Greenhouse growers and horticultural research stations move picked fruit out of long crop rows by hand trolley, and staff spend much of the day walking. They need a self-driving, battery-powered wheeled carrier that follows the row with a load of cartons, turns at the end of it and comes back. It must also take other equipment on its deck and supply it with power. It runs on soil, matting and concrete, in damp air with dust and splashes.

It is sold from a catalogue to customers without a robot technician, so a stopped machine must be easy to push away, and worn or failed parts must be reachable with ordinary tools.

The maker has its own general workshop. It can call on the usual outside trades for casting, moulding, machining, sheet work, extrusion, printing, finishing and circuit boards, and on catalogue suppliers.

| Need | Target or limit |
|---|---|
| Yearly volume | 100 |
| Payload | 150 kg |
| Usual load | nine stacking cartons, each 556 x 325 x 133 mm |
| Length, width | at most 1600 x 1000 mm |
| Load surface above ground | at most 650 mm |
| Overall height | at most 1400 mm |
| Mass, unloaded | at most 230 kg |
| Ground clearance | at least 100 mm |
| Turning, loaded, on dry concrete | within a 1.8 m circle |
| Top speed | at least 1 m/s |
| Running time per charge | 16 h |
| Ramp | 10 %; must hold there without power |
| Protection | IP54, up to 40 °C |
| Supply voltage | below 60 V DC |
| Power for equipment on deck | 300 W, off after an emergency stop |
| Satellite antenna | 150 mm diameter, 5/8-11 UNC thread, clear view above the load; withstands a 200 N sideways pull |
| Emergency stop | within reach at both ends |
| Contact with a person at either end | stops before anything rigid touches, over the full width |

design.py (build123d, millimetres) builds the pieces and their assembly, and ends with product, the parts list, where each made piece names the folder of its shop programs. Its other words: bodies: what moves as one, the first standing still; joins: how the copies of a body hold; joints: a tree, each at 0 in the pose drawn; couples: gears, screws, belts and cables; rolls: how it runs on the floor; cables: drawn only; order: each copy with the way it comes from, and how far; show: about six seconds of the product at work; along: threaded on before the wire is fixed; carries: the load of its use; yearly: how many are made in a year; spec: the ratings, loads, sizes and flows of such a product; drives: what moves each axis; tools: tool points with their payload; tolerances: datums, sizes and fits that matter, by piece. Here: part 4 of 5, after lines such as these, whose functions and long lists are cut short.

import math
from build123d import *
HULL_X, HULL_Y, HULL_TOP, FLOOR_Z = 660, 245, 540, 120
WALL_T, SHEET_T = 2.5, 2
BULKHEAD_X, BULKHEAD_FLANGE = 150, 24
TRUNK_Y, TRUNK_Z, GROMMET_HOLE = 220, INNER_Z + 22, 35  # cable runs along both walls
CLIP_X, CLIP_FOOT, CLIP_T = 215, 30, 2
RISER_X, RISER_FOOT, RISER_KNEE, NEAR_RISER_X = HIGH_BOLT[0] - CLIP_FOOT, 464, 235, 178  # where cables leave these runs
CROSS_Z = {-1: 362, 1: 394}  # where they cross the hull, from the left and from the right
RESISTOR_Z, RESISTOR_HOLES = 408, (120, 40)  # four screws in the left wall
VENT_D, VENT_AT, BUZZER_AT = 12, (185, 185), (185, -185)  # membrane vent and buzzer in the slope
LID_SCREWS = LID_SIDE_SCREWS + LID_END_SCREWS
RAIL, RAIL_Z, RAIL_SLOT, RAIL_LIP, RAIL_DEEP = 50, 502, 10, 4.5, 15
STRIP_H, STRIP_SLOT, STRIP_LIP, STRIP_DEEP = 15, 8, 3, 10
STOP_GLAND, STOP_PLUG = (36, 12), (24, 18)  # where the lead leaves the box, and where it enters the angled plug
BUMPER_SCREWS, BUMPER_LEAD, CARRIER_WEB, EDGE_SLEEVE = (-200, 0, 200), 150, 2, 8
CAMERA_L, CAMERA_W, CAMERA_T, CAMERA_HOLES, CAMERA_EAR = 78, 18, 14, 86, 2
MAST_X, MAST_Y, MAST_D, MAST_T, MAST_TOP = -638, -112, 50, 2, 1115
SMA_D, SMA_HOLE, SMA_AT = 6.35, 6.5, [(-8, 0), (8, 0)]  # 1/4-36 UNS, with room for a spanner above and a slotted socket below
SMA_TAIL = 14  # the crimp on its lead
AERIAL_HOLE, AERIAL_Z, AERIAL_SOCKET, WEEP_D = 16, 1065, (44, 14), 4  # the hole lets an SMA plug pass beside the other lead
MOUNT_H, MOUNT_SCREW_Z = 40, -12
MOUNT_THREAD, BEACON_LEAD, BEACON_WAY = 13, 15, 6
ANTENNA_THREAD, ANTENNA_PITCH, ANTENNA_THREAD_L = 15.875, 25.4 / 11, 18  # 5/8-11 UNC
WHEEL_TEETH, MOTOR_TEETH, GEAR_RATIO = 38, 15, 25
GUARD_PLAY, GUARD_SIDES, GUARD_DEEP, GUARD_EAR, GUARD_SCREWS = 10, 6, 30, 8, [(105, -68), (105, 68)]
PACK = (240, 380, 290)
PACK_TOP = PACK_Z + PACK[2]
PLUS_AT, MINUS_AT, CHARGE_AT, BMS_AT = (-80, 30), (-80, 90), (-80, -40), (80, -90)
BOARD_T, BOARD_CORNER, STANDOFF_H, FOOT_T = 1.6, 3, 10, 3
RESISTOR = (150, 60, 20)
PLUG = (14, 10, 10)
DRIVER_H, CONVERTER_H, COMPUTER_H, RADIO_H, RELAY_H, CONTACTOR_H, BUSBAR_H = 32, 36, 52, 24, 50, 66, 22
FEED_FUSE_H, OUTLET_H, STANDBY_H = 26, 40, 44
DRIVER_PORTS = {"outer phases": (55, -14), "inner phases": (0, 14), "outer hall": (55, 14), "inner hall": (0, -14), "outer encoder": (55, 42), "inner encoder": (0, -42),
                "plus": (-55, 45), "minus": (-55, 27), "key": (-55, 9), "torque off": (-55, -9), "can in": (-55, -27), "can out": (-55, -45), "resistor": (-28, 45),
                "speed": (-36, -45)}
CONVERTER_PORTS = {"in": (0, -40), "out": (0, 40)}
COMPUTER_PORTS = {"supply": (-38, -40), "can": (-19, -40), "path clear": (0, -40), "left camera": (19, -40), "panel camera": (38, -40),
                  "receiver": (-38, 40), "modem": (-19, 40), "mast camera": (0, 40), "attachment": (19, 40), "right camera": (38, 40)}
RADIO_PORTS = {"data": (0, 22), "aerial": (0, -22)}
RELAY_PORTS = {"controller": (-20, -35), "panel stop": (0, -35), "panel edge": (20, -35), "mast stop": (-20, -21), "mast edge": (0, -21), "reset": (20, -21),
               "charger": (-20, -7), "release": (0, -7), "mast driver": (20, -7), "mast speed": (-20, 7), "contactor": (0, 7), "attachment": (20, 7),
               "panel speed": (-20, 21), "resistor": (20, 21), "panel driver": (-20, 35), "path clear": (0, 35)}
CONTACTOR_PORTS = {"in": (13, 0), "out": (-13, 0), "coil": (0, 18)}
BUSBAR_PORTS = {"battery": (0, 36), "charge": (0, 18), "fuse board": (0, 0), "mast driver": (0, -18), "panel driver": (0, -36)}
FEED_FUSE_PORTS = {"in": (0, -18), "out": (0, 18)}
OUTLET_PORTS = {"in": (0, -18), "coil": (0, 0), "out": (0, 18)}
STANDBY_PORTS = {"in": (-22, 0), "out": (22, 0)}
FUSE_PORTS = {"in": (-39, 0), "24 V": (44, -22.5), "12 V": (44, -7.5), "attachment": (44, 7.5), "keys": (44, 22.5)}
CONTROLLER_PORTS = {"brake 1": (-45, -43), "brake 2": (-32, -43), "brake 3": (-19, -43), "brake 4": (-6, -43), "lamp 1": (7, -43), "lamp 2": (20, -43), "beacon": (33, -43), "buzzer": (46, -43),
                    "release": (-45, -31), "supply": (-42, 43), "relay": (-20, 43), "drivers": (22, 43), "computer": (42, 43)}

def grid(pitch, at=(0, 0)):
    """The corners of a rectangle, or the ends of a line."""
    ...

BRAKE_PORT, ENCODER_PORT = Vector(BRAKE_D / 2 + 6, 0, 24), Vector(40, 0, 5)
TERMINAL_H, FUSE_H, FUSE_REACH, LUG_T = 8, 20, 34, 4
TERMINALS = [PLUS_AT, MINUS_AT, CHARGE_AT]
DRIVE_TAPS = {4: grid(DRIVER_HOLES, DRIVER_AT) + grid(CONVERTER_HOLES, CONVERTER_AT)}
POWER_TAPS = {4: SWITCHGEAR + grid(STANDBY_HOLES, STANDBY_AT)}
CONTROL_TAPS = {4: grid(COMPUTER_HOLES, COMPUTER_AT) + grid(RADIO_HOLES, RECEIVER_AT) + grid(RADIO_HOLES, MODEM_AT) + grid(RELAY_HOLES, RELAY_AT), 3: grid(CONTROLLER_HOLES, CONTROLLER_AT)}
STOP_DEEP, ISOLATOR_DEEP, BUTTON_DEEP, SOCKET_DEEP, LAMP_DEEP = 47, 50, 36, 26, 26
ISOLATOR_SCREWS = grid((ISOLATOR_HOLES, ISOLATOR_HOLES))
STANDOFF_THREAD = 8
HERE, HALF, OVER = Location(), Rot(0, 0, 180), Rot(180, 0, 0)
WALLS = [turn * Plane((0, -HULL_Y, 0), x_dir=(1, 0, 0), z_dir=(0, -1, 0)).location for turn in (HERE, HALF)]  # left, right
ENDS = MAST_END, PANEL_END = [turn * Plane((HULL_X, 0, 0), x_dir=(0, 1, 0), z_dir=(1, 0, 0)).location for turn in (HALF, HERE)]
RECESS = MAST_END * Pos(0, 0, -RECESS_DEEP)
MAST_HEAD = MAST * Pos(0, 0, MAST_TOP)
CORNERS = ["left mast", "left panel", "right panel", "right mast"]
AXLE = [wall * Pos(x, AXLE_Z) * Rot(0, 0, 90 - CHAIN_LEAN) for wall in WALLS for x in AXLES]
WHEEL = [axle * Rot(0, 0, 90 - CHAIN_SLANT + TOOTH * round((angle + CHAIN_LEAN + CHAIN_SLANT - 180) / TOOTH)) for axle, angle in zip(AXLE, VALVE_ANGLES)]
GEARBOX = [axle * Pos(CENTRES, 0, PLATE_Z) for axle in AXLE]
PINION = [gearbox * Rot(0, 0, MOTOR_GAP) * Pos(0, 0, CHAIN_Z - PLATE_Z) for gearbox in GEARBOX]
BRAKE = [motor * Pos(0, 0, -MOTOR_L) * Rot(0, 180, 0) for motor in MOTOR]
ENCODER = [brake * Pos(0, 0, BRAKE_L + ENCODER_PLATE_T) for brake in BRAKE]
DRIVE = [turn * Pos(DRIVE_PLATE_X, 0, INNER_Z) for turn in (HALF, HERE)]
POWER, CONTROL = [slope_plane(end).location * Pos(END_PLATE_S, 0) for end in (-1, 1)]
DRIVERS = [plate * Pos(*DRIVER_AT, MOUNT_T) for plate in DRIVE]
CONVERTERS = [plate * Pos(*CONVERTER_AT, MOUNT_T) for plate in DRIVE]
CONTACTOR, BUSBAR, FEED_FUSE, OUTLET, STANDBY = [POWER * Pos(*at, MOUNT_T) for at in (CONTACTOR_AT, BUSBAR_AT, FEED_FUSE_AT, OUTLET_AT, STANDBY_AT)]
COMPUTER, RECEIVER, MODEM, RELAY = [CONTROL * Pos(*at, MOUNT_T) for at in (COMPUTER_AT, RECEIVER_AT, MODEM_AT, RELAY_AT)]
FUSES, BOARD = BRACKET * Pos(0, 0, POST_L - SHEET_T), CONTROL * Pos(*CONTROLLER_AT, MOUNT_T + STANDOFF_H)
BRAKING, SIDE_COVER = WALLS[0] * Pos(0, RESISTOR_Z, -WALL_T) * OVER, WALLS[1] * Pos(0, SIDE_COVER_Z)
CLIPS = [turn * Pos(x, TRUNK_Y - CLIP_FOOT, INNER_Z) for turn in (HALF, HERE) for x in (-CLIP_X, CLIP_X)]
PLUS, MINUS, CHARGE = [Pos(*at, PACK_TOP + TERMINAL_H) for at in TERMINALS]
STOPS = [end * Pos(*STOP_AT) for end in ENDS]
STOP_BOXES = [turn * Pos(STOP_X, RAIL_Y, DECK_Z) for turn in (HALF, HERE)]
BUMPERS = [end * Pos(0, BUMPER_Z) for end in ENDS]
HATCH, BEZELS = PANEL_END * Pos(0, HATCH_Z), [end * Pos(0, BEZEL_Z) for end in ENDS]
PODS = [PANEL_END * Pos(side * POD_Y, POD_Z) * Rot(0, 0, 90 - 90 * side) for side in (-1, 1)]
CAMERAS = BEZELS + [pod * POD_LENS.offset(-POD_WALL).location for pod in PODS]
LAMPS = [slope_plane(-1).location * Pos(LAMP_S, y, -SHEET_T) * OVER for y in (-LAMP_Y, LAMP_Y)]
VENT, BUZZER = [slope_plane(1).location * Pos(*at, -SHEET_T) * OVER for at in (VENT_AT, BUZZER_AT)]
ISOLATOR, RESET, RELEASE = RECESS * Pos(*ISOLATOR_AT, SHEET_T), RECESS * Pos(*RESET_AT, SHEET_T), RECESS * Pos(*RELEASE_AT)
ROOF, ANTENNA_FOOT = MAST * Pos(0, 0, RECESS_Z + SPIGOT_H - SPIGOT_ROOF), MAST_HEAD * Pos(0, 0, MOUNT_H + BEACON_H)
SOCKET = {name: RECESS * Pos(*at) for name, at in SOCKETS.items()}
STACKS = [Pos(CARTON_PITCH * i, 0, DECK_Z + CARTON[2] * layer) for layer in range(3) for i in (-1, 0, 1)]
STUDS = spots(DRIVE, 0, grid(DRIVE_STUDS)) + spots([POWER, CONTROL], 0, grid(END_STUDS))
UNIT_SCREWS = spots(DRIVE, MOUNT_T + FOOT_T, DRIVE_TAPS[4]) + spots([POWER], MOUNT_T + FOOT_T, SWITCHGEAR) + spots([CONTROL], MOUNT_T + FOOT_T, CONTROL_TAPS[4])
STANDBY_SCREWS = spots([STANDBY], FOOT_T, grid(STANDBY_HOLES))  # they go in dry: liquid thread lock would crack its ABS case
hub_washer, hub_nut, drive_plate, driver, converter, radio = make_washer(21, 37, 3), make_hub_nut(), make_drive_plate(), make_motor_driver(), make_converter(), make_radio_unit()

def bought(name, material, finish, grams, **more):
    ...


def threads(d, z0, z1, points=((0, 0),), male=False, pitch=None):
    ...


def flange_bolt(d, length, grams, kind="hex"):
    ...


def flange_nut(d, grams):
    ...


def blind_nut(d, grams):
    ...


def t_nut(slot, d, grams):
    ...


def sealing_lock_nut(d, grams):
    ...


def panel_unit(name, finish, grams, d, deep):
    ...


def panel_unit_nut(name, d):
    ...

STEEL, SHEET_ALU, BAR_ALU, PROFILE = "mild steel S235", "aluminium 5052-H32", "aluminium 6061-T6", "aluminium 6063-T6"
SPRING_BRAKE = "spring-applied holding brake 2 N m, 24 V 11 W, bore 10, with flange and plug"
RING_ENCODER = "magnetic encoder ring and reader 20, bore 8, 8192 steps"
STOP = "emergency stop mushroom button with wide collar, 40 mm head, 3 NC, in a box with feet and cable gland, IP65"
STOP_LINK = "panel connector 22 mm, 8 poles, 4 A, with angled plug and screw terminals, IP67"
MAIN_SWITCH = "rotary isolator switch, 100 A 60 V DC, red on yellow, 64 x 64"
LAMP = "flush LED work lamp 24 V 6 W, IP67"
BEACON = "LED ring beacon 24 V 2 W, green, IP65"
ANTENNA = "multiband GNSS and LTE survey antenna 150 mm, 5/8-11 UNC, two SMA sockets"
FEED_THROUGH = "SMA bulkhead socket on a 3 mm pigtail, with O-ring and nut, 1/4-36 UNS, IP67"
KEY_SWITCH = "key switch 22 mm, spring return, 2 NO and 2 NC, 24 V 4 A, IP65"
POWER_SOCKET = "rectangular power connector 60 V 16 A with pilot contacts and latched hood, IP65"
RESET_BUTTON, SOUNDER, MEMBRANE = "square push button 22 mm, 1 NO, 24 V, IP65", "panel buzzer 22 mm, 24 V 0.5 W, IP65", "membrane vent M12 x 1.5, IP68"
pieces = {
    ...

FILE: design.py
    "Brake body": bought(SPRING_BRAKE, STEEL, "zinc steel", 638),
    "Brake armature": bought(SPRING_BRAKE, STEEL, "grey steel", 126),
    "Brake disc": bought(SPRING_BRAKE, "aluminium", "black plastic", 53),
    "Encoder reader": bought(RING_ENCODER, "zinc", "zinc", 32),
    "Encoder ring": bought(RING_ENCODER, STEEL, "blackened steel", 29, threads=[{"male": False, "d": 3, "pitch": 0.5, "from": [-7.5, 0, 14], "to": [-4, 0, 14]}]),
    "Tyre": bought("pneumatic tractor-tread tyre 5.00-10 with inner tube, 480 x 128, 200 kg", "rubber NR", "#4a443c rubber", 4200),
    "Rim half": bought("pressed steel half of a split rim 3.00-10, four holes on 110", "steel DC01", "#e8e2d0 paint", 1400),
    "Valve": bought("rubber tyre valve with cap", "rubber EPDM", "black rubber", 8),

    "Battery": bought("LiFePO4 battery 51.2 V 70 Ah with management board, protection and thermistors", "ABS", "black plastic", 30000,
                      threads=threads(8, PACK[2] + TERMINAL_H, PACK[2] + TERMINAL_H - 15, TERMINALS)),
    "Main fuse": bought("terminal fuse 80 A 80 V DC in its insulated holder", "PA6", "red plastic", 110),

    "Charge fuse": bought("terminal fuse 30 A 80 V DC in its insulated holder", "PA6", "red plastic", 110),
    "Cable lug": bought("cable lug 16 mm2, M8, insulated", "copper", "black plastic", 18),
    "Fuse cap": bought("insulating boot for a terminal fuse, push-on, M8", "silicone", "red rubber", 14),
    "Lug cap": bought("insulating boot for a battery terminal with its lug, push-on, M8", "silicone", "black rubber", 10),
    "Feed fuse": bought("bolt-down fuse 20 A 80 V DC in its covered holder", "PA6", "black plastic", 70),
    "Motor driver": bought("dual brushless motor driver 80 V, 2 x 30 A peak, CAN, encoder and Hall inputs wired through to a monitor socket, key input with switched precharge, two-channel safe torque off, brake chopper",
                           "aluminium", "black anodised aluminium", 650),
    "Braking resistor": bought("braking resistor 3 ohm, 12 kJ a stop, in an aluminium case with thermal switch, NC, 80 C", "aluminium", "aluminium", 380, threads=threads(4, 0, 10, grid(RESISTOR_HOLES))),
    "Standby battery": bought("standby battery 24 V 1.5 Ah, LiFePO4, with charger, protection, thermistor and fused output", "ABS", "black plastic", 480),
    "Converter 24 V": bought("DC-DC converter 36-75 V to 24 V, 150 W, surge proof to 100 V", "aluminium", "aluminium", 380),
    "Converter 12 V": bought("DC-DC converter 36-75 V to 12 V, 100 W, surge proof to 100 V", "aluminium", "aluminium", 380),
    "Contactor": bought("sealed contactor 150 A DC, coil 24 V 2 W, with mirror contact and terminal covers", "PA6", "black plastic", 330),
    "Attachment contactor": bought("two-pole contactor 25 A 80 V DC, coil 24 V 2 W, with mirror contact", "PA6", "grey plastic", 150),
    "Minus busbar": bought("covered busbar 150 A, five studs", "PA6", "black plastic", 160),
    "Computer": bought("fanless vision computer 12 V 25 W, CAN, USB 3, Ethernet", "aluminium", "black anodised aluminium", 800),
    "RTK receiver": bought("RTK GNSS receiver, USB 5 V 1 W, with aerial socket", "aluminium", "aluminium", 110),
    "Modem": bought("LTE modem, USB 5 V 2 W, with aerial socket", "aluminium", "aluminium", 110),
    "Safety relay": bought("configurable safety relay 24 V 7 W, two channels, 16 inputs, two for 8k2 edges, safe speed and direction monitor for four encoders, contacts 6 A", "PA6", "yellow plastic", 450),
    "Emergency stop box": bought(STOP, "PC", "yellow plastic", 190),
    "Emergency stop body": bought(STOP, "PA6", "black plastic", 14),
    "Emergency stop head": bought(STOP, "PA6", "#c8281e plastic", 14),
    "Stop socket": panel_unit(STOP_LINK, "black plastic", 40, 22, 13),
    "Stop socket nut": panel_unit_nut(STOP_LINK, 22),
    "Stop socket terminals": bought(STOP_LINK, "PA6", "grey plastic", 39),
    "Safety edge": bought("pressure-sensitive safety edge 32 x 53 x 870, 8k2", "rubber EPDM", "#55524c rubber", 710),
    "Depth camera": bought("stereo depth camera, USB 5 V 2 W, IP65", "aluminium", "black anodised aluminium", 45),
    "Lamp body": bought(LAMP, "aluminium", "#d8d8d2 paint", 210),
    "Lamp lens": bought(LAMP, "PC", "clear", 7),
    "Vent": panel_unit(MEMBRANE, "black plastic", 3, VENT_D, 10),
    "Vent nut": panel_unit_nut(MEMBRANE, VENT_D),
    "Isolator body": bought(MAIN_SWITCH, "PA6", "grey plastic", 230, threads=threads(4, -SHEET_T, -14, ISOLATOR_SCREWS)),
    "Isolator plate": bought(MAIN_SWITCH, "PC", "#e0b81e plastic", 20),
    "Isolator knob": bought(MAIN_SWITCH, "PC", "#c8281e plastic", 18),
    "Reset button": panel_unit(RESET_BUTTON, "black plastic", 22, 22, 14),
    "Reset button nut": panel_unit_nut(RESET_BUTTON, 22),
    "Brake release switch": panel_unit(KEY_SWITCH, "black plastic", 35, 22, 14),
    "Brake release switch nut": panel_unit_nut(KEY_SWITCH, 22),
    "Buzzer": panel_unit(SOUNDER, "black plastic", 20, 22, 14),
    "Buzzer nut": panel_unit_nut(SOUNDER, 22),
    "Charge socket": bought("charging socket 60 V 30 A with pilot contacts and sprung lid, IP65", "PA6", "black plastic", 95),
    "Attachment socket": bought(POWER_SOCKET, "PA6", "black plastic", 70),
    "Attachment hood": bought(POWER_SOCKET, "PA6", "black plastic", 65),
    "Data socket": bought("M12 signal socket 24 V with its plug, on a flange, IP67", "PA6", "black plastic", 55),
    "Beacon base": bought(BEACON, "PC", "black plastic", 25),
    "Beacon lens": bought(BEACON, "PC", "#5fe0b0 plastic", 20),
    "Antenna base": bought(ANTENNA, "aluminium", "black paint", 260, threads=threads(ANTENNA_THREAD, 0, ANTENNA_THREAD_L, pitch=ANTENNA_PITCH)),
    "Antenna dome": bought(ANTENNA, "ASA", "white plastic", 190),
    "Cable clip": bought("rubber-lined P-clip 33 mm, hole M6", "steel", "zinc steel", 22),
    "Grommet": bought("rubber grommet for a 35 mm hole, 35 x 28, 2 mm panel", "rubber", "black rubber", 5.3, flexible=True),
    "Mast grommet": bought("rubber grommet for an 8 mm hole, 8 x 4, 2 mm panel", "rubber", "black rubber", 0.3, flexible=True),
    "Aerial grommet": bought("rubber grommet for a 16 mm hole, 16 x 10, 2 mm panel", "rubber", "black rubber", 1.1, flexible=True),
    "Aerial socket": bought(FEED_THROUGH, "brass C360", "brass", 6, threads=threads(SMA_D, 1, 14, male=True, pitch=25.4 / 36)),
    "Aerial socket nut": bought(FEED_THROUGH, "brass C360", "brass", 0.5, threads=threads(SMA_D, 0, 2.4, pitch=25.4 / 36)),
    "Drain": bought("rubber duckbill drain for a 12 mm hole, 2 mm panel", "rubber EPDM", "black rubber", 1, flexible=True),
    "Carton": bought("stacking produce carton 556 x 325 x 133", "card", "#f1efe9 paint", 450, prop=True),
    "Tomatoes": bought("cherry tomatoes, 8 kg", "fruit", "#d8502a plastic", 8000, prop=True),

    "Standoff": bought("male-female hexagon standoff M3 x 10 + 5, 5.5 across flats, brass", "brass C360", "brass", 2,
                       threads=threads(3, 0, -5, male=True) + threads(3, STANDOFF_H, STANDOFF_H - STANDOFF_THREAD)),
    "Guard standoff, thread lock": bought("brass spacer bolt M4, 30 long, stud 8, hexagon 7", "brass C360", "brass", 11,
                                          threads=threads(4, 0, -8, male=True) + threads(4, GUARD_DEEP, GUARD_DEEP - STANDOFF_THREAD)),
    **{name: flange_bolt(10, 30, 32.6) for name in ("Wheel bolt", "End bolt, thread lock")},
    "Rim bolt": flange_bolt(8, 16, 15.9),
    "Motor plate bolt, thread lock": flange_bolt(8, 25, 19.2),
    "Wall bolt": flange_bolt(6, 16, 8.2, "self-sealing hex"),
    "Fuse bolt": flange_bolt(8, 30, 21, "serrated hex"),
    "Lug bolt": flange_bolt(8, 16, 15.9, "serrated hex"),
    "Battery clamp bolt, thread lock": flange_bolt(6, 12, 7.4),
    **{name: flange_nut(d, grams) for name, d, grams in (("Wheel nut", 10, 13), ("Rim nut", 8, 7.9), ("Stud nut", 6, 3.8), ("Wall nut", 6, 3.8))},
    "Housing nut": sealing_lock_nut(10, 13),
    "Rail stud nut": sealing_lock_nut(8, 7),
    **{name: blind_nut(4, 1.2) for name in ("Hatch nut", "Bezel nut", "Recess nut", "Lamp nut", "Side cover nut")},
    **{name: blind_nut(5, 1.4) for name in ("Lid nut", "Bumper nut")},
    "Hatch spacer": bought("aluminium round spacer M4 x 2, plain, outside 8", "aluminium", "aluminium", 0.2),
    "Lid spacer": bought("aluminium round spacer M5 x 2, plain, outside 10", "aluminium", "aluminium", 0.3),
    **{name: t_nut(slot, d, grams) for name, slot, d, grams in (("Rail nut", RAIL_SLOT, 8, 21), ("Strip nut", RAIL_SLOT, 6, 23), ("Cross bar nut", STRIP_SLOT, 6, 13.8),
                                                                   ("Stop box nut", STRIP_SLOT, 6, 13.8), ("Carrier nut", STRIP_SLOT, 5, 14.3))},
    **{name: {"bought": size, "finish": "zinc steel"} for size, names in {
        "STUD M6x18": ["Floor stud"],
        "STANDOFF M3x8": ["Fuse board post"],
        "CLINCH M6": ["Bulkhead nut"],
        "ISO7380 M4x10": ["Bezel screw, thread lock", "Lamp screw, thread lock", "Isolator screw", "Socket screw, thread lock", "Switch plate screw, thread lock", "Hatch screw, thread lock",
                          "Resistor screw, thread lock"],
        "ISO7380 M4x12": ["Side cover screw, thread lock"],
        "ISO7380 M5x8": ["Carrier screw, thread lock"],
        "ISO7380 M5x40": ["Bumper screw, thread lock"],
        "ISO7380 M6x16": ["Stop box screw, thread lock"],
        "ISO7380 M5x12": ["Lid screw, thread lock", "Mount screw, thread lock"],
        "ISO7380 M6x30": ["Cross bar screw, thread lock"],
        "ISO7380 M10x30": ["Housing bolt"],
        "ISO4762 M3x6": ["Board screw, thread lock"],
        "ISO4762 M3x12": ["Reader screw, thread lock"],
        "ISO4762 M4x8": ["Unit screw, thread lock", "Standby screw, nylon patch", "Guard screw, thread lock"],
        "ISO4762 M4x50": ["Brake screw, thread lock"],
        "ISO4762 M5x20": ["Motor screw, thread lock"],
        "ISO4762 M5x25": ["Tension screw, thread lock"],
        "ISO4762 M6x20": ["Mast clamp screw, thread lock"],
        "ISO10642 M6x20": ["Gearbox screw, thread lock"],
        "ISO10642 M6x25": ["Strip screw, thread lock"],
        "ISO10642 M8x20": ["Cap screw, thread lock"],
        "ISO4026 M3x4": ["Ring set screw, thread lock"],
        "ISO4026 M4x6": ["Shield set screw, thread lock"],
        "ISO4026 M6x10": ["Sprocket set screw, thread lock"],
        "ISO4026 M6x12": ["Mast set screw, thread lock"],
        "ISO4026 M8x35": ["Rail stud, thread lock"],
        "TAPPING 2.9x9.5": ["Camera screw"],
        "TAPPING 3.5x13": ["Pod screw"],
        "ISO7089 M20": ["Hub washer"],
        "ISO10511 M20x1.5": ["Hub nut"],
    }.items() for name in names},
}


# ---------------------------------------------------------------- what moves, what holds, and in which order it goes together


def copies(name, count=1, of=0):
    """The copies of a piece that go with one corner, end or side, which takes count of them."""
    return [f"{name}-{of * count + i + 1}" for i in range(count)]


def one(name, of=0):
    return f"{name}-{of + 1}"


def triple(vector):
    return [round(c, 4) + 0 for c in vector]


def way(frame, local=(0, 0, 1)):
    return triple((frame * Pos(*local)).position - frame.position)


def put(names, frame=None, local=(0, 0, 1), travel=60):
    """One step: the copies come along that direction of the frame."""
    step = {"put": [names] if isinstance(names, str) else names}
    return step if frame is None else {**step, "from": way(frame, local), "travel": travel}


def put_inside(names, frame, local, travel):
    """The same for copies that are lowered into the hull first."""
    return {"put": [names] if isinstance(names, str) else names, "path": [triple(Vector(way(frame, local)) * travel), [0, 0, HULL_TOP]]}


def group(name, *steps):
    return {"group": name, "steps": list(steps)}


BACK = (0, 0, -1)
TURNING = {
    "wheel": {"Wheel shaft": 1, "Wheel bearing inner ring": 2, "Mud shield": 1, "Shield set screw, thread lock": 1, "Bearing spacer": 1, "Sprocket spacer": 1, "Sprocket key": 1,
              "Wheel sprocket": 1, "End washer": 1, "End bolt, thread lock": 1,
              "Tyre": 1, "Rim half": 2, "Valve": 1, "Rim bolt": 6, "Rim nut": 6, "Hub": 1, "Wheel bolt": 4, "Wheel nut": 4, "Hub key": 1, "Hub washer": 1, "Hub nut": 1},
    "pinion": {"Gearbox output": 1, "Motor sprocket": 1, "Sprocket set screw, thread lock": 1},
    "carrier": {"Gearbox carrier": 1},
    "rotor": {"Motor rotor": 1, "Gearbox input": 1, "Brake disc": 1, "Encoder ring": 1, "Ring set screw, thread lock": 1},
}
bodies = {"frame": ["Floor pan-1"], **{f"{corner} {body}": [copy for name, count in names.items() for copy in copies(name, count, k)]
                                       for k, corner in enumerate(CORNERS) for body, names in TURNING.items()}}
joints = [{"name": f"{corner} {body}", "type": "hinge", "on": "frame", "moves": f"{corner} {body}", "at": triple((AXLE if body == "wheel" else GEARBOX)[k].position), "axis": [0, 1, 0]}
          for k, corner in enumerate(CORNERS) for body in TURNING]
STAGE = math.isqrt(GEAR_RATIO)
couples = [couple for k, corner in enumerate(CORNERS) for couple in (
    {"follows": f"{corner} pinion", "drive": f"{corner} wheel", "between": [one("Motor sprocket", k), one("Wheel sprocket", k)], "belt": one("Chain", k), "ratio": WHEEL_TEETH / MOTOR_TEETH},
    {"follows": f"{corner} carrier", "drive": f"{corner} pinion", "ratio": STAGE, "between": [one("Gearbox carrier", k), one("Gearbox output", k)], "unit": True},
    {"follows": f"{corner} rotor", "drive": f"{corner} carrier", "ratio": STAGE, "between": [one("Gearbox input", k), one("Gearbox carrier", k)], "unit": True})]

SIDE_WALLS, END_PLATES = ["Left side wall-1", "Right side wall-1"], ["Mast end plate-1", "Panel end plate-1"]
SOCKET_COPIES = ["Charge socket-1", "Attachment socket-1", "Data socket-1"]
CAMERA_COVERS = copies("Camera bezel", 2) + copies("Camera pod", 2)
POLES = [("Main fuse-1", "Fuse bolt-1", "Fuse cap-1"), ("Charge fuse-1", "Fuse bolt-2", "Fuse cap-2"), ("Cable lug-1", "Lug bolt-1", "Lug cap-1")]
joins = [
    *[[wall, other, "weld"] for wall in SIDE_WALLS for other in ["Floor pan-1", *END_PLATES, *copies("Bulkhead", 2)]],
    *[[other, "Floor pan-1", "weld"] for other in [*END_PLATES, *copies("Bulkhead", 2), *copies("Axle doubler", 4), "Battery tray-1"]],
    *[["Recess-1", other, "weld"] for other in ("Mast end plate-1", "Mast spigot-1", "Clamp backing-1")],
    ["Fuse bracket-1", "Panel end plate-1", "weld"],
    *[[stud, "Floor pan-1", "press"] for stud in copies("Floor stud", len(STUDS + CLIPS))],
    *[[nut, sheet, "press"] for nut, sheet in zip(copies("Lid nut", 2, 7), ("Recess-1", "Panel end plate-1"))],
    *[[nut, sheet, "press"] for name, count, sheets in (("Lid nut", 7, SIDE_WALLS), ("Bumper nut", 3, END_PLATES), ("Hatch nut", 6, END_PLATES[1:]), ("Bezel nut", 2, END_PLATES),
                                                        ("Recess nut", 18, ["Recess-1"]), ("Lamp nut", 8, ["Floor pan-1"]), ("Bulkhead nut", 2, copies("Bulkhead", 2)),
                                                        ("Side cover nut", 2, SIDE_WALLS[1:]), ("Fuse board post", 4, ["Fuse bracket-1"]))
      for k, sheet in enumerate(sheets) for nut in copies(name, count, k)],
    *[join for k in range(4) for join in (
        [one("Axle doubler", k), SIDE_WALLS[k // 2], "weld"],
        *[[pillar, one(plate, k), "weld"] for plate in ("Axle doubler", "Tie plate") for pillar in copies("Motor pillar", 4, k)],
        *[[race, one("Wheel shaft", k), "press"] for race in copies("Wheel bearing inner ring", 2, k)],
        *[[one("Tyre", k), half, "press"] for half in copies("Rim half", 2, k)],  # by the air in its inner tube
        [one("Shaft seal", k), one("Bearing housing", k), "press"],
        [one("Valve", k), one("Rim half", 2 * k), "snap"],  # it is part of the inner tube and only pokes through the rim
        [one("Grommet", k), one("Bulkhead", k // 2), "snap"])],
    *[[one("Safety edge", k), one("Bumper carrier", k), "snap"] for k in range(2)],
    *[[one("Stop socket terminals", k), one("Stop socket", k), "snap"] for k in range(2)],
    *[[pad, seat, "glue"] for pad, seat in zip(copies("Battery pad", 4), ["Battery tray-1", "Battery tray-1", *copies("Battery clamp", 2)])],
    *[[window, cover, "glue"] for window, cover in zip(copies("Camera window", 4), CAMERA_COVERS)],
    # Bedded in elastic sealant; what they carry is changed from inside, and the mast lifts out of its clamp; the bead isn't drawn
    *[[cover, sheet, "glue"] for cover, sheet in (*zip(copies("Camera bezel", 2), END_PLATES), ("Camera pod-1", "Panel end plate-1"), ("Camera pod-2", "Panel end plate-1"),
                                                  ("Switch plate-1", "Recess-1"), ("Mast clamp-1", "Recess-1"), ("Side cover-1", SIDE_WALLS[1]), ("Braking resistor-1", SIDE_WALLS[0]))],
    *[[gasket, fitting, "glue"] for gasket, fitting in zip(copies("Lamp gasket", 2) + copies("Socket gasket", 3), copies("Lamp body", 2) + SOCKET_COPIES)],
    *[[grommet, "Mast-1", "snap"] for grommet in ("Mast grommet-1", "Aerial grommet-1")],
    *[[drain, "Floor pan-1", "snap"] for drain in copies("Drain", 2)],
    *[[cap, bolt, "press"] for _, bolt, cap in POLES],
    ["Hatch gasket-1", "Hatch-1", "glue"],
    ["Lid gasket-1", "Deck lid-1", "glue"],
]


def wall_steps(side):
    wall, corners = WALLS[side], (2 * side, 2 * side + 1)
    frames = [step for k in corners for step in (
        group(f"drive frame {k + 1}", put(one("Axle doubler", k)), put(copies("Motor pillar", 4, k), wall, BACK), put(one("Tie plate", k), wall, BACK)), put(f"@drive frame {k + 1}", wall, BACK))]
    return [group(f"wall {side + 1}", put(SIDE_WALLS[side]), put(copies("Lid nut", 7, side), HERE, BACK, 10), *[put(copies("Side cover nut", 2), wall, BACK, 10)] * side, *frames),
            put(f"@wall {side + 1}", wall, travel=150)]


def hull_steps():
    return [put("Floor pan-1"), put("Battery tray-1", HERE), put(copies("Floor stud", 8) + copies("Floor stud", 4, 4), HERE, BACK), put(copies("Floor stud", 4, 2), POWER, BACK),
            put(copies("Floor stud", 4, 3), CONTROL, BACK), put(copies("Lamp nut", 8), POWER), put(copies("Bulkhead", 2), HERE), put(copies("Bulkhead nut", 4), HERE, BACK, 10),
            *wall_steps(0), *wall_steps(1),
            group("mast end", put("Mast end plate-1"), put("Recess-1", RECESS, BACK, 120), put("Mast spigot-1", HERE, travel=20), put("Clamp backing-1", RECESS, BACK),
                  put("Lid nut-15", HERE, BACK, 3),
                  put(copies("Recess nut", 18) + copies("Bezel nut", 2) + copies("Bumper nut", 3), RECESS, BACK, 10)),
            put("@mast end", MAST_END, travel=120),
            group("panel end", put("Panel end plate-1"), put(copies("Hatch nut", 6) + copies("Bezel nut", 2, 1) + copies("Bumper nut", 3, 1), PANEL_END, BACK, 10), put("Lid nut-16", HERE, BACK, 3),
                  group("bracket", put("Fuse bracket-1"), put(copies("Fuse board post", 4), PANEL_END, BACK, 15)), put("@bracket", PANEL_END, BACK)),
            put("@panel end", PANEL_END, travel=120),
            *[put(copies("Grommet", 2, k), ENDS[k], travel=15) for k in range(2)],
            *[{"put": names, "path": [[0, 0, 25], way(wall, (0, 0, -135)), [0, 0, HULL_TOP]]}
              for k, wall in enumerate(WALLS) for names in (copies("Cable clip", 2, k), copies("Stud nut", 2, 8 + k))],
            *[step for k, wall in enumerate(WALLS) for step in (
                put(copies("Wall bolt", 4, k), wall), put_inside(copies("Cable clip", 4, 1 + k), wall, BACK, 130), put_inside(copies("Wall nut", 4, k), wall, BACK, 130))],
            put(copies("Drain", 2), HERE, BACK, 15), put_inside("Braking resistor-1", WALLS[0], BACK, 60), put(copies("Resistor screw, thread lock", 4), WALLS[0])]


def electronics_steps():
    locked, last = copies("Unit screw, thread lock", len(UNIT_SCREWS)), len(CONTROL_TAPS[4])
    screws = iter(locked[:-last] + copies("Standby screw, nylon patch", len(STANDBY_SCREWS)) + locked[-last:])
    steps = []
    for k, (plate, frame, taps, units, board) in enumerate((
            ("Drive plate-1", DRIVE[0], DRIVE_TAPS, ["Motor driver-1", "Converter 24 V-1"], None),
            ("Drive plate-2", DRIVE[1], DRIVE_TAPS, ["Motor driver-2", "Converter 12 V-1"], None),
            ("Power plate-1", POWER, POWER_TAPS, ["Contactor-1", "Minus busbar-1", "Feed fuse-1", "Attachment contactor-1", "Standby battery-1"], None),
            ("Control plate-1", CONTROL, CONTROL_TAPS, ["Computer-1", "RTK receiver-1", "Modem-1", "Safety relay-1"], "Controller board-1"))):
        bench = [put(plate), put(units, frame), put([next(screws) for _ in taps[4]], frame)]
        if board:
            bench += [put(copies("Standoff", 4), frame), put(board, frame), put(copies("Board screw, thread lock", 4, 1), frame)]
        off_slope = [triple(Vector(way(frame, local)) * travel) for local, travel in (((0, 0, 1), 30), ((0, 1, 0), 30), ((0, 0, 1), 120))] if taps is not DRIVE_TAPS else []
        nuts = copies("Stud nut", 4, k)
        steps += [group(f"electronics {k + 1}", *bench), {"put": [f"@electronics {k + 1}"], "path": [*off_slope, [0, 0, HULL_TOP]]},
                  {"put": nuts, "path": [triple(Vector(way(frame)) * 120), way(frame, (0, 40, 0)), [0, 0, HULL_TOP]]} if off_slope else put(nuts, frame, travel=20)]
    return steps + [put("Fuse board-1", PANEL_END, travel=90), put(copies("Board screw, thread lock", 4), PANEL_END, travel=90)]


def axle_steps(k):
    axle, wheel = AXLE[k], WHEEL[k]
    inner, outer = [[one("Wheel bearing inner ring", 2 * k + i), one("Wheel bearing outer ring", 2 * k + i)] for i in range(2)]
    return [group(f"shaft {k + 1}", put(one("Wheel shaft", k)), put(outer, axle, BACK, 150), put(one("Bearing spacer", k), axle, BACK, 150)),
            group(f"axle {k + 1}", put(one("Bearing housing", k)), put(one("Circlip", 2 * k + 1), axle, BACK), put(f"@shaft {k + 1}", axle, travel=160), put(inner, axle, BACK, 80),
                  put(one("Circlip", 2 * k), axle, BACK), put(one("Shaft seal", k), axle, travel=190), put(one("Mud shield", k), axle, travel=190),
                  put(one("Shield set screw, thread lock", k), wheel, (1, 0, 0), 30), put(one("Housing O-ring", k), axle, BACK, 140)),
            put(f"@axle {k + 1}", axle, travel=150), put(copies("Housing bolt", 4, k), axle),
            *[{"put": copies("Housing nut", 2, 2 * k + i), "path": [way(axle, (0, 0, -25)), way(axle, (0, side * 50, 0)), way(axle, (0, 0, -107)), [0, 0, HULL_TOP]]} for i, side in enumerate((1, -1))],
            put(one("Sprocket spacer", k), axle, BACK), put(one("Sprocket key", k), wheel, (1, 0, 0), 10), put(one("Wheel sprocket", k), axle, BACK, 45),
            put(one("End washer", k), axle, BACK, 10), put(one("End bolt, thread lock", k), axle, BACK, 35),
            put_inside(copies("Guard standoff, thread lock", 2, k), axle, BACK, 65), put_inside(one("Chain guard", k), axle, BACK, 68), put(copies("Guard screw, thread lock", 2, k), axle, BACK, 45)]


def motor_steps(k):
    axle, (under, *beside) = AXLE[k], copies("Motor plate bolt, thread lock", 4, k)
    return [group(f"gear motor {k + 1}", put([one(f"Gearbox {part}", k) for part in ("case", "output", "carrier", "input")]), put(one("Motor plate", k), axle),
                  put(copies("Gearbox screw, thread lock", 4, k), axle), put(one("Motor sprocket", k), axle), put(one("Sprocket set screw, thread lock", k), PINION[k], (1, 0, 0), 15),
                  put([one("Motor stator", k), one("Motor rotor", k)], axle, BACK), put(copies("Motor screw, thread lock", 4, k), axle, BACK, 100),
                  put([one(f"Brake {part}", k) for part in ("body", "armature", "disc")], axle, BACK, 70), put(one("Encoder plate", k), axle, BACK), put(copies("Brake screw, thread lock", 3, k), axle, BACK),
                  put([one("Encoder reader", k), one("Encoder ring", k)], axle, BACK), put(copies("Reader screw, thread lock", 2, k), axle, BACK),
                  put(one("Ring set screw, thread lock", k), ENCODER[k], (-1, 0, 0), 8)),
            put_inside(f"@gear motor {k + 1}", axle, BACK, 54),
            {"put": [under], "path": [way(axle, (0, 0, -35)), way(axle, (0, -14, 0)), [0, 0, HULL_TOP]]}, put_inside(beside, axle, BACK, 35),
            {"put": [one("Chain", k)], "in_place": "threaded"},  # and closed by its connecting link
            put(one("Tension screw, thread lock", k), axle, (1, 0, 0), 120)]  # draws the chain taut before the plate's bolts are tightened


def fitting_steps():
    steps = [step for k, lamp in enumerate(LAMPS) for step in (
        group(f"lamp {k + 1}", put([one("Lamp body", k), one("Lamp lens", k)]), put(one("Lamp gasket", k), lamp, BACK)), put(f"@lamp {k + 1}", lamp))]
    steps += [{"put": copies("Aerial socket", 2), "path": [[0, 0, -50], [110, 0, 0], [0, 0, HULL_TOP]]}, put(copies("Aerial socket nut", 2), HERE, travel=20),
              put(copies("Lamp screw, thread lock", 8), LAMPS[0], travel=20), put("Vent-1", VENT), put("Vent nut-1", VENT, BACK, 15), put("Buzzer-1", BUZZER), put("Buzzer nut-1", BUZZER, BACK, 45),
              put("Side cover-1", SIDE_COVER), put(copies("Side cover screw, thread lock", 2), SIDE_COVER)]
    for k, end in enumerate(ENDS):
        steps += [put(one("Stop socket", k), end), put_inside(one("Stop socket nut", k), end, BACK, 120), put_inside(one("Stop socket terminals", k), end, BACK, 100),
                  put(one("Bumper beam", k), end), *[put(nut, end, (side, 0, 0)) for nut, side in zip(copies("Carrier nut", 2, k), (-1, 1))],
                  put(one("Bumper carrier", k), end), put(copies("Bumper screw, thread lock", 3, k), end), put(copies("Carrier screw, thread lock", 2, k), end),
                  put(one("Safety edge", k), end)]
    fixings = [put(copies("Bezel screw, thread lock", 2, k), BEZELS[k]) for k in range(2)] + [put_inside(copies("Pod screw", 2, k), PODS[k], BACK, 90) for k in range(2)]
    for k, (cover, frame, screws) in enumerate(zip(CAMERA_COVERS, BEZELS + PODS, fixings)):
        steps += [group(f"camera {k + 1}", put(cover), put(one("Camera window", k), CAMERAS[k]), put(one("Depth camera", k), CAMERAS[k], BACK), put(copies("Camera screw", 2, k), CAMERAS[k], BACK)),
                  put(f"@camera {k + 1}", frame), screws]
    return steps + [
        group("switches", put("Switch plate-1"), put("Isolator body-1", RECESS, BACK), put("Isolator plate-1", RECESS), put(copies("Isolator screw", 4), RECESS), put("Isolator knob-1", RECESS),
              put("Reset button-1", RECESS), put("Reset button nut-1", RECESS, BACK)),
        put("@switches", RECESS, travel=120), put(copies("Switch plate screw, thread lock", 6), RECESS), put("Brake release switch-1", RECESS), put("Brake release switch nut-1", RECESS, BACK, 45),
        *[step for k, socket in enumerate(SOCKET_COPIES) for step in (group(f"socket {k + 1}", put(socket), put(one("Socket gasket", k), RECESS, BACK)), put(f"@socket {k + 1}", RECESS, travel=90))],
        put(copies("Socket screw, thread lock", 12), RECESS), put("Attachment hood-1", RECESS),
        put("Mast clamp-1", RECESS), put_inside(copies("Mast clamp screw, thread lock", 2), RECESS, BACK, 50)]


def battery_steps():
    return [put(copies("Battery pad", 2), HERE), put("Battery-1", HERE, travel=420),
            *[step for k in range(2) for step in (group(f"battery clamp {k + 1}", put(one("Battery clamp", k)), put(one("Battery pad", k + 2), HERE, BACK)), put(f"@battery clamp {k + 1}", HERE))],
            put(copies("Battery clamp bolt, thread lock", 4), HERE),
            *[put(copy, HERE) for pole in POLES for copy in pole]]  # each pole is capped before the next is begun, minus last


def deck_steps():
    steps = []
    for k, wall in enumerate(WALLS):
        slid = [put(nut, frame, (1, 0, 0), 2 * HULL_X) for frame, nuts in ((wall, copies("Rail nut", 5, k)), (HERE, copies("Strip nut", 6, k))) for nut in nuts]
        steps += [group(f"rail {k + 1}", put(one("Side rail", k)), *slid, put(copies("Rail stud, thread lock", 5, k), wall, BACK), put(copies("Strip spacer", 6, k), HERE), put(one("Deck strip", k), HERE),
                        *[put(nut, HERE, (end, 0, 0), 200) for nut, end in zip(copies("Cross bar nut", 2, k), (-1, 1))],
                        put(copies("Stop box nut", 2, k), ENDS[k], travel=120), put(copies("Strip screw, thread lock", 6, k), HERE)),
                  put(f"@rail {k + 1}", wall), put_inside(copies("Rail stud nut", 5, k), wall, BACK, 55)]
    return steps + [
        put(["Left rail gusset-1", "Right rail gusset-1"], MAST_END), put(copies("Rail cap", 2), PANEL_END), *[put(copies("Cap screw, thread lock", 2, k), ENDS[k]) for k in range(2)],
        group("hatch", put("Hatch-1"), put("Hatch gasket-1", HATCH, BACK), put(copies("Hatch spacer", 6), HATCH, BACK)), put("@hatch", HATCH), put(copies("Hatch screw, thread lock", 6), HATCH),
        group("lid", put("Deck lid-1"), put("Lid gasket-1", HERE, BACK), put(copies("Lid spacer", len(LID_SCREWS)), HERE, BACK)),
        put("@lid", HERE), put(copies("Lid screw, thread lock", len(LID_SCREWS)), HERE),
        put(copies("Cross bar", 2), HERE), put(copies("Cross bar screw, thread lock", 4), HERE),
        *[step for k in range(2) for step in (put([one(f"Emergency stop {part}", k) for part in ("box", "body", "head")], HERE),
                                              put(copies("Stop box screw, thread lock", 2, k), HERE))],
        put("Mast-1", HERE, travel=200), put("Mast clamp-2", HERE, travel=330), put(copies("Mast set screw, thread lock", 2), MAST_END, travel=20),
        put(["Mast grommet-1", "Aerial grommet-1"], HERE, (0, 1, 0), 15), put("Antenna mount-1", HERE),
        *[put(screw, HERE, (0, side, 0)) for screw, side in zip(copies("Mount screw, thread lock", 2), (-1, 1))],
        put(["Beacon base-1", "Beacon lens-1"], HERE, travel=70), put(["Antenna base-1", "Antenna dome-1"], HERE)]


def wheel_steps(k):
    axle, wheel = AXLE[k], WHEEL[k]
    return [group(f"wheel {k + 1}", put(one("Rim half", 2 * k)), put(one("Valve", k), wheel, (1, 0, 0), 40), put(one("Tyre", k), axle, BACK, 130), put(one("Rim half", 2 * k + 1), axle, BACK, 80),
                  put(copies("Rim bolt", 6, k), axle), put(copies("Rim nut", 6, k), axle, BACK), put(one("Hub", k), axle), put(copies("Wheel bolt", 4, k), axle), put(copies("Wheel nut", 4, k), axle, BACK)),
            put(one("Hub key", k), wheel, (1, 0, 0), 10), put(f"@wheel {k + 1}", axle, travel=150), put(one("Hub washer", k), axle), put(one("Hub nut", k), axle)]


# The harness goes in before the battery; cables are no steps here
order = [*hull_steps(), *electronics_steps(), *[step for k in range(4) for step in axle_steps(k)], *fitting_steps(), *[step for k in range(4) for step in motor_steps(k)],
         *battery_steps(), *deck_steps(), *[step for k in range(4) for step in wheel_steps(k)],
         *[put(one(name, k), HERE, travel=150) for k in range(len(STACKS)) for name in ("Carton", "Tomatoes")]]




def lead(frame, at, length=35, out=(0, 0, 1)):
    """A terminal, and the point to which its cable runs straight out of it."""
    return [(frame * Pos(Vector(at) + Vector(out) * step)).position for step in (0, length)]


def plug(frame, ports, name, height, length=35, aside=0):
    x, y = ports[name]
    return lead(frame, (x, y + aside, height + PLUG[2]), length)


def header(name, length=50):
    return lead(BOARD, (*CONTROLLER_PORTS[name], BOARD_T), length)


def fuse_plug(name, length=55, aside=0):
    """The fuse board's plugs face its two ends."""
    x, y = FUSE_PORTS[name]
    return lead(FUSES, (x, y + aside, BOARD_T + 4), length, (math.copysign(1, x), 0, 0))


def behind(frame, deep, length=40, at=(0, 0)):
    return lead(frame, (*at, -deep), length, BACK)


def cable(d, finish, start, end, *between):
    """From one lead to another; each corner is rounded to three and a half diameters."""
    corners = [*start, *map(Vector, between), *end[::-1]]
    legs = [(q - p).normalized() for p, q in zip(corners, corners[1:])]
    through = [(corners[0], legs[0])]
    for corner, before, after in zip(corners[1:], legs, legs[1:]):
        back = max(d, 3.5 * d * math.tan(math.radians(before.get_angle(after) / 2)))
        through += [(corner - before * back, before), (corner + after * back, after)]
    return {"d": d, "finish": finish, "through": [["frame", triple(p), triple(v)] for p, v in through + [(corners[-1], legs[-1])]]}


def lanes(pitch, count):
    """So many places side by side in a round bundle, the highest first."""
    places = [(pitch * (i + j / 2), pitch * j * math.sqrt(0.75)) for j in range(-2, 3) for i in range(-2, 3)]
    return sorted(sorted(places, key=lambda p: round(math.hypot(*p), 1))[:count], key=lambda p: -p[1])


def branch(side, lane, end):
    """From a wall's trunk up through the clips and across the hull to a lead."""
    tip = end[1]
    way_x, y, z = math.copysign(1, tip.X), side * (TRUNK_Y + lane[0]), TRUNK_Z + lane[1]
    if abs(tip.X) < CLIP_X:
        return [(way_x * min(NEAR_RISER_X, abs(tip.X)), y, z), (tip.X, y, tip.Z - 40 * (abs(tip.X) < BULKHEAD_X))]
    x, high = way_x * (RISER_X - lane[1]), CROSS_Z[side] + lane[0]
    riser = [(way_x * (RISER_FOOT - 0.75 * lane[1]), y, z), (x, y, RISER_KNEE), (x, y, high)]
    return riser + ([(x, tip.Y, high)] if abs(tip.Y - y) > 55 and (tip - Vector(x, tip.Y, high)).length > 55 else [])


def trunk(side, pitch, runs):
    return [cable(d, finish, start, end, *branch(side, lane, start)[::-1], *branch(side, lane, end)) for lane, (d, finish, start, end) in zip(lanes(pitch, len(runs)), runs)]


def across(d, finish, start, end, high):
    """At the panel end, along the bundle that crosses the hull."""
    first, last = [(RISER_X - 16, tip.Y, high) for _, tip in (start, end)]
    return cable(d, finish, start, end, *[first] * (math.dist(first, last) > 40), last)


def driver(k, name, length=40):
    return plug(DRIVERS[k], DRIVER_PORTS, name, DRIVER_H, length)


def converter_plug(k, name, length=45, aside=0):
    return plug(CONVERTERS[k], CONVERTER_PORTS, name, CONVERTER_H, length, aside)


def computer(name, length=40):
    return plug(COMPUTER, COMPUTER_PORTS, name, COMPUTER_H, length)


def relay(name, length=35):
    return plug(RELAY, RELAY_PORTS, name, RELAY_H, length)


def contactor(name, length=45, aside=0):
    return plug(CONTACTOR, CONTACTOR_PORTS, name, CONTACTOR_H, length, aside)


def busbar(name, length):
    return plug(BUSBAR, BUSBAR_PORTS, name, BUSBAR_H, length)


def feed_fuse(name, length):
    return plug(FEED_FUSE, FEED_FUSE_PORTS, name, FEED_FUSE_H, length)


def outlet(name, length):
    return plug(OUTLET, OUTLET_PORTS, name, OUTLET_H, length)


def standby(name, length):
    return plug(STANDBY, STANDBY_PORTS, name, STANDBY_H, length)


def brake_lead(k):
    return lead(BRAKE[k], BRAKE_PORT, 45, (1, 0, 0))


def aerial(x):
    """Down from the antenna's socket, into the mast and on to the socket on its spigot."""
    out, low = AERIAL_SOCKET
    way_in = [(MAST_X + x / 3, MAST_Y + y, AERIAL_Z) for y in (out, -10)]
    return cable(3, BLACK, lead(ANTENNA_FOOT, (x, out, low), 60, BACK), lead(ROOF, (x, 0, 14), 120), *way_in)


RED, BLACK, SIGNAL, ORANGE = "red rubber", "black rubber", "grey rubber", "orange rubber"
OVER_MOTORS, UNDER_MOTORS = PACK_TOP + 46, 285
battery_plus, battery_minus = lead(PLUS, (-FUSE_REACH - 12, 0, FUSE_H / 2), 40, (-1, 0, 0)), lead(MINUS, (-36, 0, 6), 45, (-1, 0, 0))
isolator_in, isolator_out = behind(ISOLATOR, ISOLATOR_DEEP, 40, (-15, 15)), behind(ISOLATOR, ISOLATOR_DEEP, 40, (0, -15))
attachment, to_attachment = behind(SOCKET["attachment"], SOCKET_DEEP, 45, (0, -10)), outlet("out", 60)
charge_plus, charge_minus, charge_pilot = [behind(SOCKET["charge"], SOCKET_DEEP, 55, at) for at in ((0, 12), (-6, -10), (6, -10))]
release_in, release_out, release_loop = [behind(RELEASE, BUTTON_DEEP, 35, at) for at in ((0, -6), (-5, 3), (5, 3))]
stop_in, stop_out = [[behind(stop, STOP_DEEP, 30, (-10, y)) for stop in STOPS] for y in (12, -12)]  # each button's third contact
resistor, thermal_switch = [lead(BRAKING, (end * (RESISTOR[0] / 2 + PLUG[2]), 0, RESISTOR[2] / 2), 25, (end, 0, 0)) for end in (-1, 1)]
bms = lead(HERE, (*BMS_AT, PACK_TOP + PLUG[2]))
beacon = lead(MAST_HEAD, (BEACON_LEAD, 0, MOUNT_H), 100, BACK)

# Supply rails; charging ends at 56 V, and the fuses on the pack break 80 V
#   51.2 V, 55 A, 78 A peak: battery, 80 A terminal fuse, isolator, contactor, both drivers; back over the minus busbar; 16 mm2 to the contactor, 10 mm2 on
#   51.2 V, 16 A: from the contactor's input over 10 mm2 to the 20 A feed fuse beside it, and over 4 mm2 to the fuse board behind the hatch:
#     24 V converter (5 A fuse), 12 V converter (3 A), both drivers' key inputs (3 A), attachment contactor and socket (10 A)
#   24 V, 6 A: converter to the controller board: four brakes of 0.5 A, two lamps of 0.25 A, beacon, buzzer, safety relay, both contactors' coils; and to the standby battery
#   24 V, 2 A: standby battery over the brake release switch and both stop buttons' third contacts to the brakes' coils, so that a dead robot can be pushed;
#     the key springs back, so the brakes close when it is let go or a stop button is pressed
#   12 V, 8 A: converter to the computer, whose USB ports give 5 V to four cameras, receiver and modem
# Loads and inputs
#   each motor, 23 A peak: one channel of the dual driver under it, by a phase cable 3 x 2.5 mm2 and a Hall cable; its encoder on that channel's input
#   the key inputs feed the drivers' logic; on a reset they precharge their links, and only then the controller board signals ready to the safety relay
#   braking resistor, 19 A: the mast driver's chopper holds the drive bus at 58 V when the pack is full or cut off; its thermal switch opens the safety relay,
#     and so the contactor, after 12 kJ from a hull at 45 C
#   brakes: one low-side output of the controller board, fed through the safety relay's contact; a 28 V suppressor lets their current die in 20 ms
#   safety relay, inputs: both stop buttons, both safety edges, reset button, the release switch's NC contacts, the charge socket's pilot, both contactors' mirror contacts,
#     the resistor's thermal switch, each motor's encoder and Hall lines by its driver's monitor socket, and the computer's two path clear signals
#   safety relay, outputs: both drivers' safe torque off, both contactors' coils, the brakes' supply; the attachment socket's pilot lies in its contactor's coil
#   CAN: computer, controller board, mast driver, panel driver, battery; two coaxial leads from the antenna to the spigot's sockets, whose pigtails reach receiver and modem
#   charge socket: 6 mm2 over a 30 A terminal fuse to the battery's charge terminal, and to the minus busbar; there is no fan
# Speed: a camera at each end looks along the path, 87 degrees wide, and those in the pods watch the flanks. The computer pulses an end's path clear signal only
#   while that camera sees the ground, and nothing on it for 1.5 m. If the pulses fail (an obstacle, a blinded camera, a hung computer), the safety relay lowers its
#   limit toward that end at 1 m/s2 to 0.28 m/s, within 0.95 m, and opens if a wheel runs faster; the robot creeps at 0.25 m/s.
#   From 0.28 m/s it stops within 29 mm of a touch, inside the safety edge's lead of 40 mm on the antenna
cables = [
    cable(8, RED, battery_plus, isolator_in, (-220, PLUS_AT[1], OVER_MOTORS), (isolator_in[1].X, isolator_in[1].Y, OVER_MOTORS)),
    cable(8, RED, isolator_out, contactor("in", 75, 2)),
    cable(8, BLACK, battery_minus, busbar("battery", 80), (-220, MINUS_AT[1], OVER_MOTORS), (-520, MINUS_AT[1], OVER_MOTORS)),
    cable(5, RED, lead(CHARGE, (-FUSE_REACH - 12, 0, FUSE_H / 2), 40, (-1, 0, 0)), charge_plus, (-220, CHARGE_AT[1], charge_plus[0].Z)),
    cable(5, BLACK, charge_minus, busbar("charge", 95)),

    cable(6, RED, contactor("in", 28, -4), feed_fuse("in", 68)),
    cable(7, BLACK, to_attachment, attachment),
    cable(4, BLACK, converter_plug(0, "out", 70, 3), standby("in", 40)),
    cable(4, BLACK, standby("out", 50), release_in),
    cable(4, BLACK, release_out, stop_in[0], (-RISER_X - 30, release_out[1].Y, 440), (-RISER_X - 30, stop_in[0][1].Y + 30, 440)),
    across(4, BLACK, stop_out[1], header("release"), CROSS_Z[-1] + 10),
    cable(5, BLACK, fuse_plug("12 V", 40), converter_plug(1, "in"), (RISER_X + 30, 95, CROSS_Z[-1] - 30)),
    cable(5, BLACK, converter_plug(1, "out"), computer("supply")),
    cable(6, ORANGE, resistor, driver(0, "resistor"), (-112, -205, OVER_MOTORS), (-BULKHEAD_X - 20, -80, OVER_MOTORS), (-BULKHEAD_X - 20, -80, UNDER_MOTORS)),
    *trunk(1, 6.2, [
        (6, RED, contactor("out", 30, -4), driver(1, "plus", 45)),
        (6, RED, contactor("out", 40, 3), driver(0, "plus", 55)),
        (6, BLACK, busbar("panel driver", 35), driver(1, "minus", 55)),
        (6, BLACK, busbar("mast driver", 65), driver(0, "minus", 45)),
        (4, RED, feed_fuse("out", 50), fuse_plug("in", 45, 3.75)),
        (4, BLACK, busbar("fuse board", 55), fuse_plug("in", 55, -3.75)),
        (5, BLACK, fuse_plug("24 V"), converter_plug(0, "in")),
        (6, BLACK, fuse_plug("attachment", 65), outlet("in", 50)),
        *[(4, BLACK, fuse_plug("keys", 75 + 8 * k, 4 * k - 2), driver(k, "key", 65)) for k in range(2)],
        (5, BLACK, converter_plug(0, "out", 45, -3), header("supply", 70)),
        (4, BLACK, stop_out[0], stop_in[1])]),
    *trunk(-1, 4.5, [
        (4, SIGNAL, thermal_switch, relay("resistor")),
        (4, SIGNAL, driver(0, "can out", 75), driver(1, "can in", 55)),
        (4, SIGNAL, driver(0, "can in", 65), header("drivers")),
        (4, SIGNAL, driver(0, "torque off", 85), relay("mast driver")),
        (4, SIGNAL, driver(0, "speed", 50), relay("mast speed")),
        (4, BLACK, brake_lead(0), header("brake 1")),
        (4, BLACK, brake_lead(3), header("brake 4")),
        *[(4, BLACK, behind(lamp, LAMP_DEEP), header(f"lamp {k + 1}")) for k, lamp in enumerate(LAMPS)],
        (4, BLACK, behind(SOCKET["data"], SOCKET_DEEP, 60), header("beacon")),
        (4, SIGNAL, behind(STOPS[0], STOP_DEEP), relay("mast stop")),
        (4, SIGNAL, behind(BUMPERS[0], EDGE_SLEEVE, at=(BUMPER_LEAD, 0)), relay("mast edge")),
        (4, SIGNAL, behind(RESET, BUTTON_DEEP, 25), relay("reset")),
        (4, SIGNAL, release_loop, relay("release")),
        (4.5, BLACK, contactor("coil", 35), relay("contactor")),
        (4.5, BLACK, outlet("coil", 45), relay("attachment")),
        (4, SIGNAL, charge_pilot, relay("charger")),
        (4.5, SIGNAL, behind(CAMERAS[0], CAMERA_T), computer("mast camera")),
        (4.5, SIGNAL, behind(SOCKET["attachment"], SOCKET_DEEP, 65, (0, 12)), computer("attachment")),
        *[(3, BLACK, behind(ROOF, SMA_TAIL, 46, at), plug(unit, RADIO_PORTS, "aerial", RADIO_H)) for at, unit in zip(SMA_AT, (RECEIVER, MODEM))]]),
    *[aerial(x) for x, _ in SMA_AT],
    *[cable(6, BLACK, lead(box, (0, STOP_GLAND[0], -STOP_GLAND[1]), 35, BACK), lead(stop, (STOP_PLUG[0], 0, STOP_PLUG[1]), 82, (1, 0, 0))) for box, stop in zip(STOP_BOXES, STOPS)],
